**Hand-over: freezer box with 81 screw-capped sample tubes**

I visited a biobank that stores 2 ml liquid samples at -80 °C and in nitrogen vapour, down to -196 °C. They want filled boxes of clean, coded tubes. We expect to sell 20,000 boxes a year.

**Box**
- 81 places, 9 x 9, to match their database.
- Rack bays are 135 to 140 mm wide and deep, and 55 mm high.
- At most 650 g with all samples in. Boxes are stacked five high.
- Old vials, 12.4 mm across and up to 49 mm high, must go into any place, turned any way, with the lid shut.
- Stocktaking with the box shut: a scanner below reads a 3 mm square code on each tube, up to 3 mm above its glass. Staff also want to see the caps.
- The lid must close only the right way round, and lift with under 5 N.
- With the lid off, at least 10 mm of each tube stands free for gripping.
- The empty box is wiped with 70% ethanol, autoclaved at 121 °C and reused.

**Tubes**
- Used once, sterilised by electron beam.
- They go into existing racks and blocks for 12.4 mm bodies: cap under 13.5 mm, height at most 49 mm capped.
- They hold 2 ml while it freezes, and stay tight at 95 kPa inside.
- They empty fully by pipette. Sample must stay out of the thread.
- Our decapper has an eight-pointed bit for sockets 6.6 mm over the points. It gives up to 200 N mm and 2.5 turns.
- For one-handed opening, our locking rack holds the tube's foot between eight radial ribs, 45° apart, 1.5 mm wide and 2 mm high, starting 4 mm from the tube's axis.

**Who makes it**
We are a plastics firm with a toolroom, cleanroom, single- and multi-component presses, thermoforming, assembly and printing. Suppliers cover rubber, sheet metal, machining, die cutting, labels and packaging.

The designer's answer:

**What the brief comes down to**

- The tightest bay is 135 mm. A box 133 mm square leaves 1 mm a side.
- A 49 mm vial needs about 50 mm inside. With a floor level of 1.5 mm and a 1.5 mm lid, the box is 53 mm high, or 54.2 mm with the lugs on its lid, in a 55 mm bay.
- Water grows 9% on freezing, so 2 ml becomes 2.18 ml. The air left above it sets the pressure.
- The cap's worst load is 200 N mm from the decapper. The lid's is four filled boxes.
- 20,000 boxes need 1,620,000 tubes and caps a year. Each loose piece in a tube would be handled that often.

**Fitting 81 places into 133 mm**

1. *Pitch 14.2 mm.* The cells span 8 x 14.2 + 13.2 = 126.8 mm. That leaves 3.1 mm a side, which the base's rim (1.4), the play (0.2) and the lid's skirt (1.5) use up. Caps 13.4 mm across stand 0.8 mm apart.

2. *Square cells, not round holes.* Round holes of the same width would add about 35 mm² of plastic per place: 35 x 29 x 81 = 82 cm³, or 99 g. The filled box would weigh about 670 g, over the limit, with thick knots between the holes. Square cells leave dividers 1 mm thick under their round tops and 1.5 mm at the floor.

3. *Cells 13.2 mm wide at the mouth and 12.7 mm at the floor.* A 12.4 mm vial keeps 0.15 mm a side at the tightest point. Our own tube has 0.6 mm.

4. *Plain, flat floors.* Locking ribs in the box would let one hand open a tube there. But a plain vial would stand on them: 49 + 2 = 51 mm, and the lid would not shut. Every tube would also need turning to fit. The locking rack keeps that job.

**A lid that goes on one way**

5. *Lift-off lid, no hinge.* A hinge at the back would have to fit into the 1 mm beside the box. The lid weighs about 53 g, so its weight is 0.52 N against the 5 N allowed.

6. *Deep lid, low base.* The lid sits on a ledge at 27.5 mm, and the rim inside it ends at 35 mm. Cap tops are at 50 mm, so 15 mm of each tube stands free. Base walls up to the caps would leave nothing to grip.

7. *Two chamfered back corners, two round front ones.* Where lid and rim meet, these are a 5 mm chamfer and R4. Turned wrongly, a lid chamfer lands on a round rim corner. They still overlap by 0.6 mm after all play, draft and lead-in, and that corner stands 7.5 mm high. Neither of the two faces that meet has a lead-in, so pressing does not ramp the lid home.

8. *PC for both.* It stands 121 °C, stays tougher than PP in the cold, and can be clear for the lid. Natural PP would give a cloudy lid.

**Reading codes through the floor**

9. *An 8 mm window under each tube.* The code sits on a 5.5 mm disc. With the tube pushed into a corner, the disc's edge is 3.6 mm from the window's centre, inside its 4 mm radius. The code is 1.9 mm above the glass. The windows also drain nitrogen and melt water. The four at the corners take lugs on the lid of the box below, since a frosted box on a plain lid can slide off and fall. The lugs are 1.2 mm high, 0.3 mm short of the tubes. At 5 mm across they have 1.5 mm of play a side, because a lid at -196 °C shrinks by up to 1.2 mm there against a warm box.

10. *A black disc moulded into the foot.* A laser mark needs contrast, which natural PP lacks. A separate disc would have to be placed 1,620,000 times a year, and PP takes glue badly. The disc lies 0.4 mm above the standing plane, safe from scratches.

**Holding 2 ml while it freezes**

11. *Bore 9.3 mm at the mouth, round at the bottom.* The capped volume is 2.46 ml. Freezing squeezes the air from 0.46 to 0.28 ml, so the pressure rises to 1.64 times atmospheric, about 65 kPa over it.

12. *Thread outside the neck.* An inside thread would lie in the sample's path. The thread is 11.7 x 1 mm, round, 0.35 mm deep, and leaves 0.86 mm of neck. The 4 mm of engagement would take four turns with one start. Two starts make it two turns.

13. *Two seals.* A TPE ring in the cap is squeezed 0.2 mm of 1.2 mm, or 17%, by the tube's rim. TPE goes hard in nitrogen vapour, so the cap also has a PP plug, 0.1 mm larger than the bore. Both are PP and shrink alike. Plug and bore are each held to ±0.045 mm, so the press stays between 0.01 and 0.19 mm.

14. *A stop behind the ring.* If the cap is forced on 0.1 mm further, its skirt lands on the tube's shoulder, with the ring at 25%.

15. *Strength at 200 N mm.* With friction as low as 0.11, the axial force is 200 / (5.7 x 0.166 + 5.0 x 0.11) = 134 N. The skirt behind the thread is 0.70 mm thick, 27 mm² in section, so it carries 5 MPa. The corner above the thread is estimated at 17 MPa, against a yield of 33 MPa.

16. *Eight fins on the foot.* They drop between the locking rack's ribs. At a 4 mm lever each takes 200 / (8 x 4) = 6.3 N.

**Making the pieces**

All are injection moulded, and no finished parts are bought in.

- **Base:** one cavity, parted at the ledge. It has draft on every wall and no undercut. The underside is set back 0.3 mm, which keeps the gate marks off the bench.
- **Lid:** polished tool, centre gate in a shallow well, 1.5 mm wall, about 1.1 mm at the front corners. The lugs are hollow from below, which keeps them at 1.5 mm too.
- **Tube and code disc:** two-shot, 16-cavity tool. Slides form the neck thread. The disc is the second shot, in black PP.
- **Cap and seal:** two-shot, 16-cavity tool with unscrewing cores. The TPE enters through the cap's roof, so no gate marks the sealing face.

At 16 a shot and 15 s a shot, each two-shot tool runs about 420 hours a year.

**Assembly**

1. Mould each seal into its cap and each disc into its tube.
2. Laser the codes and read them back.
3. Screw the caps on to a set torque and leak-test.
4. Drop 81 tubes into the base and scan from below.
5. Lower the lid, chamfers to the back.
6. Bag, sterilise and pack with the instructions.

**Check against the brief**

| Target | Verdict |
|---|---|
| 81 places, 9 x 9 | Met |
| Bay 135 mm square, 55 mm high | Met: 133 x 133 mm, and 53 + 1.2 = 54.2 mm high with the lugs |
| 650 g filled | Met: 153 + 53 + 81 x 2.5 = 409 g, plus 162 g of sample |
| Five high | Load 4 x 5.6 = 22.4 N, taken as 25 N, landing within 3 mm of the skirt if the boxes are in line, or 4.3 mm at the end of the lugs' play; to be tested |
| Old vials, any place and angle | Met: 0.15 mm a side, 1 mm under the lid |
| Codes read with the box shut | In view and 1.9 mm up; reading through frost to be tested |
| Caps visible | Met: clear lid, once wiped free of frost |
| Lid one way | Met: 0.6 mm of overlap left after all play |
| Lid under 5 N | 0.52 N weight; with ice on the rim, to be tested |
| 10 mm free to grip | Met: 15 mm |
| Ethanol, 121 °C, reuse | PC stands the heat; stress cracking from 70% ethanol and life over many cycles to be tested |
| Electron beam | To be tested on the chosen PP, TPE and PC |
| Existing racks | Body 12.4 and height 48.5 mm met; cap 13.4 mm as drawn, against 13.5, so its tolerance must be set below +0.1 mm |
| 2 ml frozen, tight at 95 kPa | 65 kPa from freezing; tightness at 95 kPa, at -80 and at -196 °C, to be tested |
| Empties; thread dry | Round bottom, thread outside; residue to be tested |
| Decapper | Two turns met; socket 6.6 mm over the points at its mouth but 6.4 mm at its floor, to be checked against the bit's size; about 150 N mm to close and 90 to open, estimated, to be tested |
| Locking rack | Fins clear the ribs by 0.3 mm; holding 200 N mm to be tested |

**Weak spots**

- Fingers don't fit between caps 0.8 mm apart. Tubes would be picked with forceps or the bit, and the biobank has yet to say if that suits its staff.
- Only weight holds the lid, so a tipped box spills, and tubes at -196 °C burn skin. The lid does not seal. Its instructions therefore say to carry it level, in cryogloves and a face shield. That doesn't stop a spill, so the hazard stays open: the lid needs a catch that frees under 5 N, which isn't in the model yet.
- The lid's lugs reach only 0.9 mm into the windows of the box above. Thick frost between the two lifts that box clear, and it can then slide off and fall. The instructions also say to wipe lid and underside before stacking. Wiping can be forgotten, so this too is unsolved: stacks outside the rack need a strap or frame, still to be designed.
- The plug depends on ±0.045 mm in all 16 cavities of both two-shot tools. Trial mouldings from every cavity must be measured before release.

design.py (build123d, millimetres) builds the pieces and their assembly, and ends with product, the parts list, where each made piece names the folder of its shop programs. Its other words: bodies: what moves as one, the first standing still; joins: how the copies of a body hold; joints: a tree, each at 0 in the pose drawn; after: joints that move first; holds_by: the pair that keeps a setting, or hand, or load; loose: taken away before the rest moves; stops: copies that meet at the end of a range; order: each copy with the way it comes from, and how far; show: about six seconds of the product at work; comes_out: pulls right out; tube: a soft hose that may be pinched shut; carries: the load of its use; yearly: how many are made in a year; spec: the ratings, loads, sizes and flows of such a product; tolerances: datums, sizes and fits that matter, by piece.

FILE: design.py
"""81-place cryobox with a keyed lift-off lid and coded 2 ml screw-cap tubes."""

from math import radians, sqrt, tan

from build123d import *


# Box: cryobox, 50 high inside, for a cryobox bay of 135 to 140
BOX_W = 133
BOX_H = 53
CORNER_R = 6.5  # the two front corners
KEY = 5.5  # chamfer of the two back corners, which keys the lid
KEY_R = 3  # blends at the ends of that chamfer
LEDGE_Z = 27.5
RIM_Z = 35
ROOM_W, ROOM_R, ROOM_KEY = 127, 4, 4  # inside the rim
BASE_DRAFT = 2.5
DRAFT = 1
CORE_DRAFT = 0.5
LEAD_IN, LEAD_ANGLE = 0.5, 30  # inside the rim and on the tube's thread
FLOOR_Z = 1.5
FOOT_H, FOOT_W, FOOT_DRAFT = 0.3, 3.5, 10  # standing rim under the floor, which reaches the flat of a lid below

# Cells: cryovial hole, 13.2 at the mouth and 12.7 at the floor, which is flat for any vial's foot
ROWS = 9
PITCH = 14.2
DIVIDER_Z = 30.5
CELL_W = PITCH - 1  # dividers 1 thick under their round tops
CELL_R, CELL_FLOOR_R = 1, 0.4
CELL_MOUTH_R = 0.6  # rounds each divider right over, a lead-in of 0.5 a side
WINDOW_D, WINDOW_TOP_D = 8, 8.4  # for reading the code and draining

# Lid
LID_H = BOX_H - LEDGE_Z
LID_WALL = 1.5
FIT_R, FIT_KEY = 4, 5  # corners where lid and rim meet; turned wrongly, a chamfer overlaps a round corner by 0.6 beyond all play and lead-in
LID_PLAY = 0.2  # a side, on the rim
LID_LEAD = 0.3  # lead-in of the lid on the rim; the faces that meet when it is turned wrongly have none
LID_EDGE_R, LID_INNER_R = 2, 0.75
WELL_D, WELL_DEPTH, PIP_D = 4.6, 0.3, 1.8  # gate well at the centre, and the gate's pip in it
LUG_D, LUG_H, LUG_EDGE_R = 5, 1.2, 0.3  # enter the corner windows of the box above, short of its tubes, with play for a cold lid under a warm box

# Tube: cryovial, 12.4 across and 48.5 high with its cap
VIAL_H = 48.5
TUBE_D, COLLAR_H = 12.4, 3  # the band under the cap
TUBE_WALL = 1.5
BORE_D = 9.3  # at the mouth; 2.46 ml under the cap, room for 2 ml to freeze
BOWL_Z = 6.8  # centre of the round bottom
THREAD_D, THREAD_PITCH, THREAD_STARTS = 11.7, 1, 2  # right-hand closure thread
THREAD_DEPTH = 0.35  # round form, as on bottle necks; leaves 0.85 of neck under its root
TURNS = 2
SHOULDER_R = 0.2
SPIGOT_D, SPIGOT_TIP_D, SPIGOT_H = 10.8, 10.5, 1.2  # plain above the thread and under its root, so the grooves run out clear of the rim
LIP_R = 0.15  # both edges of the sealing rim
FINS, FIN_T, FIN_FROM, FIN_TO, FIN_EDGE = 8, 1.1, 3.2, 5.7, 0.3  # star foot for a locking rack, by its radii, and its lead-in
RING_D, RING_UP = 7.6, 0.2  # guard ring round the code disc, set back so that its gate marks clear the bench
DISC_D, DISC_T, DISC_RECESS = 5.5, 0.8, 0.4  # takes a 3 x 3 Data Matrix

# Cap and seal
CAP_D, CAP_H = 13.2, 9
CAP_EDGE_R = 0.4
RIBS, RIB_R, RIB_PROUD, RIB_H = 24, 0.9, 0.1, 8
SOCKET_AF = 4.7  # two squares, which make an eight-pointed star
SOCKET_DEPTH = 4.5
SOCKET_MOUTH_D, SOCKET_THROAT_D, SOCKET_LEAD = 7, 4.5, 0.7  # its conical lead-in
DIMPLE_D, DIMPLE_DEPTH, DIMPLE_AT = 2.3, 0.4, 4.75  # gate dimples of the cap and of the seal
MOUTH_D = 11.9
ROOF_T = 1.2
PLUG_PRESS, PLUG_H = 0.1, 0.7  # the socket's cup plugs the bore, PP in PP, and still seals when the ring is frozen hard
PLUG_BAND = 0.045  # plus or minus, on the plug and on the bore, so that every pair presses
CUP_END_D, CUP_FLOOR = 7.6, 0.9  # the cone under the plug leads it in and drains
SEAL_T, SQUEEZE = 1.2, 0.2  # the tube's rim sinks 17% into the ring, of 50 Shore A
BEAD_W, BEAD_FLANK = 0.3, 20  # the ring narrows to a bead on the rim's land, with room to bulge on both sides
SEAT_BAND = 0.7  # plain between thread and ring, where the seal's core shuts off
FEED_D = 0.7  # the seal is fed through one dimple, outside the rim's land
SKIRT_GAP = 0.1  # the seal bears first; forced on, the skirt lands at 25% of squeeze

SLOPE = tan(radians(CORE_DRAFT))
FIT_W = BOX_W - 2 * LID_WALL
CAP_Z = VIAL_H - CAP_H
ROOF_Z = CAP_H - ROOF_T
SEAL_Z = ROOF_Z - SEAL_T
SEAT_Z = SEAL_Z - SEAT_BAND
TUBE_H = CAP_Z + SEAL_Z + SQUEEZE
SHOULDER_Z = CAP_Z - SKIRT_GAP
SPIGOT_Z = TUBE_H - SPIGOT_H
THREAD_LEAD = THREAD_PITCH * THREAD_STARTS
ROOT_D = THREAD_D - 2 * THREAD_DEPTH  # the neck's root, the cap's crests and the seal's seat
PLUG_D = BORE_D + PLUG_PRESS
BEAD_D = (BORE_D + SPIGOT_TIP_D) / 2 + PLUG_PRESS  # the middle of the rim, as the plug spreads it
FEED_AT = ROOT_D / 2
MOUTH_H = SPIGOT_Z - CAP_Z - TURNS * THREAD_LEAD  # the cap's tapered mouth, below its thread
# Places 1 to 81, from the back left corner
CELLS = [((col - ROWS // 2) * PITCH, (ROWS // 2 - row) * PITCH) for row in range(ROWS) for col in range(ROWS)]
ON_FLOOR = (Align.CENTER, Align.CENTER, Align.MIN)


def outline(width=BOX_W, corner_r=CORNER_R, key=KEY, inset=0):
    """A plan of the box: round corners in front, keying chamfers at the back."""
    with BuildSketch() as plan:
        Rectangle(width, width)
        chamfer(plan.vertices().group_by(Axis.Y)[-1], key)
        fillet(plan.vertices().filter_by(lambda v: v.Y > 0), KEY_R)
        fillet(plan.vertices().group_by(Axis.Y)[0], corner_r)
        if inset:
            offset(amount=-inset)
    return plan.sketch


def draw_down(sketch, z, depth, draft):
    """A plug that hangs from height z and narrows downward."""
    return Solid.extrude_taper(sketch.face(), (0, 0, depth), draft).mirror(Plane.XY.offset(z / 2))


def dimple(d, depth):
    """The ball that sinks a dimple of this width and depth into the plane z = 0."""
    r = (d * d / 4 + depth * depth) / (2 * depth)
    return Pos(Z=r - depth) * Solid.make_sphere(r)


def bore_r(z):
    """The tube's drafted bore at height z."""
    return BORE_D / 2 - (TUBE_H - z) * SLOPE


def cell_room():
    """The room of one place: its share of the open top, round mouth, drafted walls, and the window."""
    with BuildSketch() as plan:
        RectangleRounded(CELL_W, CELL_W, CELL_R)
    with BuildPart() as cell:
        add(draw_down(plan.sketch, DIVIDER_Z, DIVIDER_Z - FLOOR_Z, CORE_DRAFT))
        fillet(cell.edges().group_by(Axis.Z)[0], CELL_FLOOR_R)
        with Locations((0, 0, DIVIDER_Z)):
            Box(2 * PITCH, 2 * PITCH, RIM_Z - DIVIDER_Z, align=ON_FLOOR)
        fillet(cell.faces().filter_by(Plane.XY).sort_by(Axis.Z)[1].inner_wires()[0].edges(), CELL_MOUTH_R)
        Box(PITCH, PITCH, RIM_Z, align=ON_FLOOR, mode=Mode.INTERSECT)
        Cone(WINDOW_D / 2, WINDOW_TOP_D / 2, 2 * FLOOR_Z, align=ON_FLOOR)
    return cell.part


def make_base():
    cell, inside = cell_room(), draw_down(outline(ROOM_W, ROOM_R, ROOM_KEY), RIM_Z, RIM_Z, CORE_DRAFT)
    key_at = (FIT_W - FIT_KEY) / sqrt(2) - LID_PLAY - (RIM_Z - LEDGE_Z) * tan(radians(DRAFT))
    with BuildPart() as base:
        add(draw_down(outline(), LEDGE_Z, LEDGE_Z, BASE_DRAFT))
        # Rim that guides the lid, with a lead-in on its two chamfers
        with BuildSketch(Plane.XY.offset(LEDGE_Z)):
            add(outline(FIT_W, FIT_R, FIT_KEY, LID_PLAY))
        extrude(amount=RIM_Z - LEDGE_Z, taper=DRAFT)
        with Locations((0, 0, RIM_Z)), PolarLocations(key_at - LID_LEAD, 2, start_angle=45, angular_range=180):
            Box(KEY, 2 * KEY, KEY, rotation=(0, -LEAD_ANGLE, 0), align=(Align.MIN, Align.CENTER, Align.CENTER), mode=Mode.SUBTRACT)
        # Underside, set back inside the standing rim
        with BuildSketch():
            add(outline(BOX_W - 2 * (LEDGE_Z * tan(radians(BASE_DRAFT)) + FOOT_W), ROOM_R, ROOM_KEY))
        extrude(amount=FOOT_H, taper=FOOT_DRAFT, mode=Mode.SUBTRACT)
        # The cells, of which the outer ones end at the wall, and the lead-in inside the rim
        add([cell.moved(Pos(x, y)) & inside for x, y in CELLS], mode=Mode.SUBTRACT)
        add(draw_down(outline(ROOM_W, ROOM_R, ROOM_KEY, -LEAD_IN), RIM_Z, 2 * LEAD_IN, LEAD_ANGLE), mode=Mode.SUBTRACT)
    return base.part


def make_lid():
    with BuildPart() as lid:
        with BuildSketch():
            add(outline())
        extrude(amount=LID_H, taper=DRAFT)
        fillet(lid.edges().group_by(Axis.Z)[-1], LID_EDGE_R)
        with BuildSketch():
            add(outline(FIT_W, FIT_R, FIT_KEY))
        extrude(amount=LID_H - LID_WALL, taper=DRAFT, mode=Mode.SUBTRACT)
        fillet(lid.faces().filter_by(Plane.XY).sort_by(Axis.Z)[1].edges(), LID_INNER_R)
        # Lead-in at the mouth, which runs out before the two chamfers
        with BuildSketch():
            add(outline(FIT_W + 2 * LID_LEAD, FIT_R + LID_LEAD, FIT_KEY + 3 * LID_LEAD))
        extrude(amount=2 * LID_LEAD, taper=LEAD_ANGLE, mode=Mode.SUBTRACT)
        # Gate well
        with Locations((0, 0, LID_H)):
            add(dimple(WELL_D, WELL_DEPTH), mode=Mode.SUBTRACT)
        with Locations((0, 0, LID_H - WELL_DEPTH)):
            Cylinder(PIP_D / 2, WELL_DEPTH, align=ON_FLOOR)
        # Stacking lugs over the corner places, hollow from below to keep the wall even
        span, hollow_r = (ROWS - 1) * PITCH, LUG_D / 2 - LID_WALL
        with Locations((0, 0, LID_H)), GridLocations(span, span, 2, 2):
            Cone(LUG_D / 2, LUG_D / 2 - LUG_H * SLOPE, LUG_H, align=ON_FLOOR)
        fillet(lid.edges().group_by(Axis.Z)[-1], LUG_EDGE_R)
        with Locations((0, 0, LID_H - LID_WALL)), GridLocations(span, span, 2, 2):
            Cone(hollow_r, hollow_r - LUG_H * SLOPE, LUG_H, align=ON_FLOOR, mode=Mode.SUBTRACT)
    return lid.part


def make_tube():
    bowl_r, collar_z = bore_r(BOWL_Z), SHOULDER_Z - COLLAR_H
    fin = draw_down(Pos((FIN_FROM + FIN_TO) / 2, 0) * Face.make_rect(FIN_TO - FIN_FROM, FIN_T), BOWL_Z, BOWL_Z, DRAFT)
    fin = chamfer(fin.edges().group_by(Axis.Z)[0], FIN_EDGE)
    with BuildPart() as tube:
        # Round bottom, body, collar, threaded neck and spigot
        with BuildSketch(Plane.XZ) as outside:
            with BuildLine():
                Polyline((bowl_r + TUBE_WALL, BOWL_Z), (bore_r(collar_z - LEAD_IN) + TUBE_WALL, collar_z - LEAD_IN),
                         (TUBE_D / 2 - COLLAR_H * SLOPE, collar_z), (TUBE_D / 2, SHOULDER_Z), (THREAD_D / 2, SHOULDER_Z),
                         (THREAD_D / 2, SPIGOT_Z - LEAD_IN), (SPIGOT_D / 2, SPIGOT_Z), (SPIGOT_TIP_D / 2, TUBE_H),
                         (0, TUBE_H), (0, BOWL_Z - bowl_r - TUBE_WALL))
                CenterArc((0, BOWL_Z), bowl_r + TUBE_WALL, -90, 90)
            make_face()
            fillet(outside.vertices().sort_by_distance((THREAD_D / 2, SHOULDER_Z))[0], SHOULDER_R)
        revolve()
        # Guard ring and star foot
        add(draw_down(Face(Wire.make_circle(RING_D / 2)), BOWL_Z / 2, BOWL_Z / 2 - RING_UP, DRAFT))
        with PolarLocations(0, FINS, start_angle=180 / FINS):
            add(fin)
        # Bore, round at the bottom so that it empties
        with BuildSketch(Plane.XZ):
            with BuildLine():
                Polyline((bowl_r, BOWL_Z), (BORE_D / 2, TUBE_H), (0, TUBE_H), (0, BOWL_Z - bowl_r))
                CenterArc((0, BOWL_Z), bowl_r, -90, 90)
            make_face()
        revolve(mode=Mode.SUBTRACT)
        fillet(tube.edges().group_by(Axis.Z)[-1], LIP_R)
        # Seat of the code disc
        Cylinder(DISC_D / 2, DISC_RECESS + DISC_T, align=ON_FLOOR, mode=Mode.SUBTRACT)
    return tube.part


def make_code_disc():
    with BuildPart() as disc:
        Cylinder(DISC_D / 2, DISC_T, align=ON_FLOOR)
    return disc.part


def make_cap():
    cup_z = CAP_H - SOCKET_DEPTH - CUP_FLOOR
    with BuildPart() as cap:
        Cone(CAP_D / 2, CAP_D / 2 - CAP_H * SLOPE, CAP_H, align=ON_FLOOR)
        fillet(cap.edges().sort_by(Axis.Z)[-1], CAP_EDGE_R)
        # Grip ribs
        with PolarLocations(CAP_D / 2 + RIB_PROUD - RIB_R, RIBS, start_angle=180 / RIBS):
            Cone(RIB_R, RIB_R - RIB_H * SLOPE, RIB_H, align=ON_FLOOR, rotation=(0, 0, 180))
        # Threaded skirt, plain seat of the seal, and the plug and cup round the socket
        with BuildSketch(Plane.XZ):
            Polygon((0, 0), (MOUTH_D / 2, 0), (THREAD_D / 2, MOUTH_H), (THREAD_D / 2, SEAT_Z - THREAD_DEPTH),
                    (ROOT_D / 2, SEAT_Z), (ROOT_D / 2, ROOF_Z), (PLUG_D / 2, ROOF_Z), (PLUG_D / 2, SEAL_Z),
                    (PLUG_D / 2 - PLUG_H * SLOPE, SEAL_Z - PLUG_H), (CUP_END_D / 2, cup_z), (0, cup_z), align=None)
        revolve(mode=Mode.SUBTRACT)
        # Star socket for the decapper's bit, and its lead-in
        with PolarLocations(0, 2, start_angle=22.5, angular_range=90):
            add(draw_down(Face.make_rect(SOCKET_AF, SOCKET_AF), CAP_H, SOCKET_DEPTH, DRAFT), mode=Mode.SUBTRACT)
        with Locations((0, 0, CAP_H - SOCKET_LEAD)):
            Cone(SOCKET_THROAT_D / 2, SOCKET_MOUTH_D / 2, SOCKET_LEAD, align=ON_FLOOR, mode=Mode.SUBTRACT)
        # Gate dimples, and the seal's feed hole in one of them
        with Locations((-DIMPLE_AT, 0, CAP_H), (DIMPLE_AT, 0, CAP_H)):
            add(dimple(DIMPLE_D, DIMPLE_DEPTH), mode=Mode.SUBTRACT)
        with Locations((FEED_AT, 0, ROOF_Z)):
            Cylinder(FEED_D / 2, ROOF_T, align=ON_FLOOR, mode=Mode.SUBTRACT)
    return cap.part


def make_seal():
    inner, outer, flank = (BEAD_D - BEAD_W) / 2, (BEAD_D + BEAD_W) / 2, tan(radians(BEAD_FLANK))
    with BuildPart() as seal:
        # Ring between plug and seat, and its bead
        with BuildSketch(Plane.XZ):
            Polygon((inner, 0), (outer, 0), (ROOT_D / 2, (ROOT_D / 2 - outer) / flank), (ROOT_D / 2, SEAL_T),
                    (PLUG_D / 2, SEAL_T), (PLUG_D / 2, (inner - PLUG_D / 2) / flank), align=None)
        revolve()
        # The feed stays in the cap's roof and keys the ring
        with Locations((FEED_AT, 0, SEAL_T)):
            Cylinder(FEED_D / 2, ROOF_T - DIMPLE_DEPTH, align=ON_FLOOR)
    return seal.part


if __name__ == "__main__":
    tube, disc, cap, seal = make_tube(), make_code_disc(), make_cap(), make_seal()
    assembly = Compound(children=[
        Location((0, 0, 0)) * make_base(),  # Base-1
        Location((0, 0, LEDGE_Z)) * make_lid(),  # Lid-1
        *[Location((x, y, FLOOR_Z)) * tube for x, y in CELLS],  # Tube
        *[Location((x, y, FLOOR_Z + DISC_RECESS)) * disc for x, y in CELLS],  # Code disc
        *[Location((x, y, FLOOR_Z + CAP_Z)) * cap for x, y in CELLS],  # Cap
        *[Location((x, y, FLOOR_Z + CAP_Z + SEAL_Z)) * seal for x, y in CELLS],  # Seal
    ])

PLACES = range(1, len(CELLS) + 1)
PICK = 73
PX, PY = CELLS[PICK - 1]
TUBE, DISC, CAP, SEAL = (f"{piece}-{PICK}" for piece in ("Tube", "Code disc", "Cap", "Seal"))
UP = [0, 0, 1]
LID_GRIP = [0, -BOX_W / 2 + 0.2, LEDGE_Z + LID_H / 2]
CAP_GRIP = [PX, PY - CAP_D / 2, FLOOR_Z + CAP_Z + CAP_H / 2]
SEATING = round(360 * SQUEEZE / THREAD_LEAD)  # degrees from the seal's first touch to tight
PLUGGING = round(360 * (SQUEEZE + PLUG_H) / THREAD_LEAD)  # degrees from the plug's entry to tight
LID_LIFT, TUBE_LIFT = 70, 35
UNSCREW = 360 * TURNS
CAP_OFF = 2.5 * UNSCREW
THREAD = {"d": THREAD_D, "pitch": THREAD_PITCH, "starts": THREAD_STARTS, "form": "round", "depth": THREAD_DEPTH}
NECK_THREAD = {**THREAD, "male": True, "from": [0, 0, CAP_Z + MOUTH_H - LEAD_IN], "to": [0, 0, SPIGOT_Z]}
CAP_THREAD = {**THREAD, "male": False, "from": [0, 0, MOUTH_H], "to": [0, 0, SEAT_Z]}


def copies(piece):
    return [f"{piece}-{n}" for n in PLACES]


product = {
    "name": "81-place cryobox with coded screw-cap tubes",
    "yearly": 20000,
    "pieces": {
        "Base": {"folder": "base", "material": "PC", "finish": "#d9d8d2 plastic"},
        "Lid": {"folder": "lid", "material": "PC", "finish": "clear"},
        "Tube": {"folder": "tube", "material": "PP medical", "finish": "translucent white plastic", "threads": [NECK_THREAD]},
        "Code disc": {"folder": "code_disc", "material": "PP medical", "finish": "black plastic"},
        "Cap": {"folder": "cap", "material": "PP medical", "finish": "#4f9fdc plastic", "threads": [CAP_THREAD]},
        "Seal": {"folder": "seal", "material": "TPE", "finish": "#4f9fdc plastic"},
    },
    "tolerances": {
        "Cap": {"features": [{"at": [0, PLUG_D / 2 - PLUG_H / 2 * SLOPE, SEAL_Z - PLUG_H / 2], "size": [-PLUG_BAND, PLUG_BAND]}]},
        "Tube": {"features": [{"at": [0, 0, TUBE_H - PLUG_H], "size": [-PLUG_BAND, PLUG_BAND]}]},
    },
    "bodies": {"box": ["Base-1"], "lid": ["Lid-1"], "tube": [TUBE, DISC], "cap": [CAP, SEAL]},
    "joins": [
        *[[f"Code disc-{n}", f"Tube-{n}", "overmould"] for n in PLACES],
        *[[f"Seal-{n}", f"Cap-{n}", "overmould"] for n in PLACES],
        *[[f"Tube-{n}", "Base-1", "rests"] for n in PLACES if n != PICK],
    ],
    "joints": [
        {"name": "lid", "type": "slide", "on": "box", "moves": "lid", "at": [0, 0, LEDGE_Z], "axis": UP, "range": [0, LID_LIFT], "loose": True},
        {"name": "tube", "type": "slide", "on": "box", "moves": "tube", "at": [PX, PY, FLOOR_Z], "axis": UP, "range": [0, TUBE_LIFT], "loose": True,
         "after": {"lid": LID_LIFT}},
        {"name": "cap", "type": "screw", "on": "tube", "moves": "cap", "at": [PX, PY, FLOOR_Z + CAP_Z], "axis": UP, "pitch": THREAD_LEAD, "range": [0, CAP_OFF],
         "comes_out": True, "after": {"lid": LID_LIFT, "tube": TUBE_LIFT}, "holds_by": [SEAL, TUBE]},
    ],
    "stops": [
        {"joint": "lid", "at": 0, "between": ["Lid-1", "Base-1"]},
        {"joint": "tube", "at": 0, "between": [TUBE, "Base-1"]},
        {"joint": "cap", "at": 0, "between": [SEAL, TUBE]},  # the seal's rising torque; forced on, the skirt lands 18 degrees later
    ],
    "order": [
        {"put": ["Base-1"]},
        {"group": "caps", "steps": [{"put": copies("Cap")}, {"put": copies("Seal"), "from": [0, 0, -1], "travel": 12}]},
        {"group": "tubes", "steps": [{"put": copies("Tube")}, {"put": copies("Code disc"), "from": [0, 0, -1], "travel": 3},
                                     {"put": ["@caps"], "from": UP, "travel": 10}]},
        {"put": ["@tubes"], "from": UP, "travel": TUBE_LIFT},
        {"put": ["Lid-1"], "from": UP, "travel": 30},
    ],
    "show": [
        {"move": {"lid": LID_LIFT}, "seconds": 1},
        {"move": {"tube": TUBE_LIFT}, "seconds": 1},
        {"move": {"cap": CAP_OFF}, "seconds": 1.2},
        {"move": {"cap": 0}, "seconds": 1.2},
        {"move": {"tube": 0}, "seconds": 0.8},
        {"move": {"lid": 0}, "seconds": 0.8},
    ],
    "carries": [{"on": ["Lid-1"], "newtons": 25}],  # four filled boxes stacked on it
    "spec": {
        "size": [BOX_W, BOX_W, BOX_H + LUG_H],
        "mates": [["Base-1", "cryobox"], ["Base-1", "cryovial hole"], [TUBE, "cryovial"]],
        "wetted": [TUBE, CAP, SEAL],
        "meets": ["water", "ethanol"],
        "range_c": [-196, 121],  # 121 is for the empty base and lid; the TPE-sealed tubes are irradiated and used once
        "bar": 0.95,  # inside a capped tube; the box itself is open
        "loads": [{"in": TUBE, "bar": 0.95}, {"joint": "cap", "newton_metres": 0.2}],
        "acts": [
            # The box is drawn level out of its shelf and carried; only its weight without samples is given
            {"act": "lift", "mate": "cryobox bay", "from": 0, "to": 135, "grip": "Base-1", "at": [0, -BOX_W / 2 + 0.5, LEDGE_Z / 2],
             "by": ["weight"], "curve": [[0, 0], [1, 4], [135, 4]], "source": "worked"},
            {"act": "lid off", "joint": "lid", "from": 0, "to": LID_LIFT, "grip": "Lid-1", "at": LID_GRIP, "hold": "Base-1",
             "by": [["Lid-1", "Base-1"]], "curve": [[0, 0.6], [RIM_Z - LEDGE_Z, 0.55], [LID_LIFT, 0.52]], "source": "worked"},
            {"act": "tube from hole", "joint": "tube", "from": 0, "to": TUBE_LIFT, "grip": CAP, "at": CAP_GRIP, "hold": "Base-1",
             "by": [[TUBE, "Base-1"]], "curve": [[0, 0.03], [TUBE_LIFT, 0.03]], "source": "worked"},
            {"act": "screw cap open", "joint": "cap", "from": 0, "to": UNSCREW, "grip": CAP, "at": CAP_GRIP, "hold": TUBE,
             "by": [[SEAL, TUBE], [CAP, TUBE]], "curve": [[0, 90], [SEATING, 50], [PLUGGING - 20, 40], [PLUGGING, 3], [UNSCREW, 2]], "source": "worked"},
            {"act": "screw cap close", "joint": "cap", "from": UNSCREW, "to": 0, "grip": CAP, "at": CAP_GRIP, "hold": TUBE,
             "by": [[SEAL, TUBE], [CAP, TUBE]], "curve": [[UNSCREW, 2], [PLUGGING, 3], [PLUGGING - 20, 45], [SEATING, 55], [0, 150]], "source": "worked"},
            {"act": "tube into hole", "joint": "tube", "from": TUBE_LIFT, "to": 0, "grip": CAP, "at": CAP_GRIP, "hold": "Base-1",
             "by": [[TUBE, "Base-1"]], "curve": [[TUBE_LIFT, -0.03], [0, -0.03]], "source": "worked"},
            {"act": "lid on", "joint": "lid", "from": LID_LIFT, "to": 0, "grip": "Lid-1", "at": LID_GRIP, "hold": "Base-1",
             "by": [["Lid-1", "Base-1"]], "curve": [[LID_LIFT, -0.52], [RIM_Z - LEDGE_Z, -0.5], [0, -0.45]], "source": "worked"},
        ],
    },
}
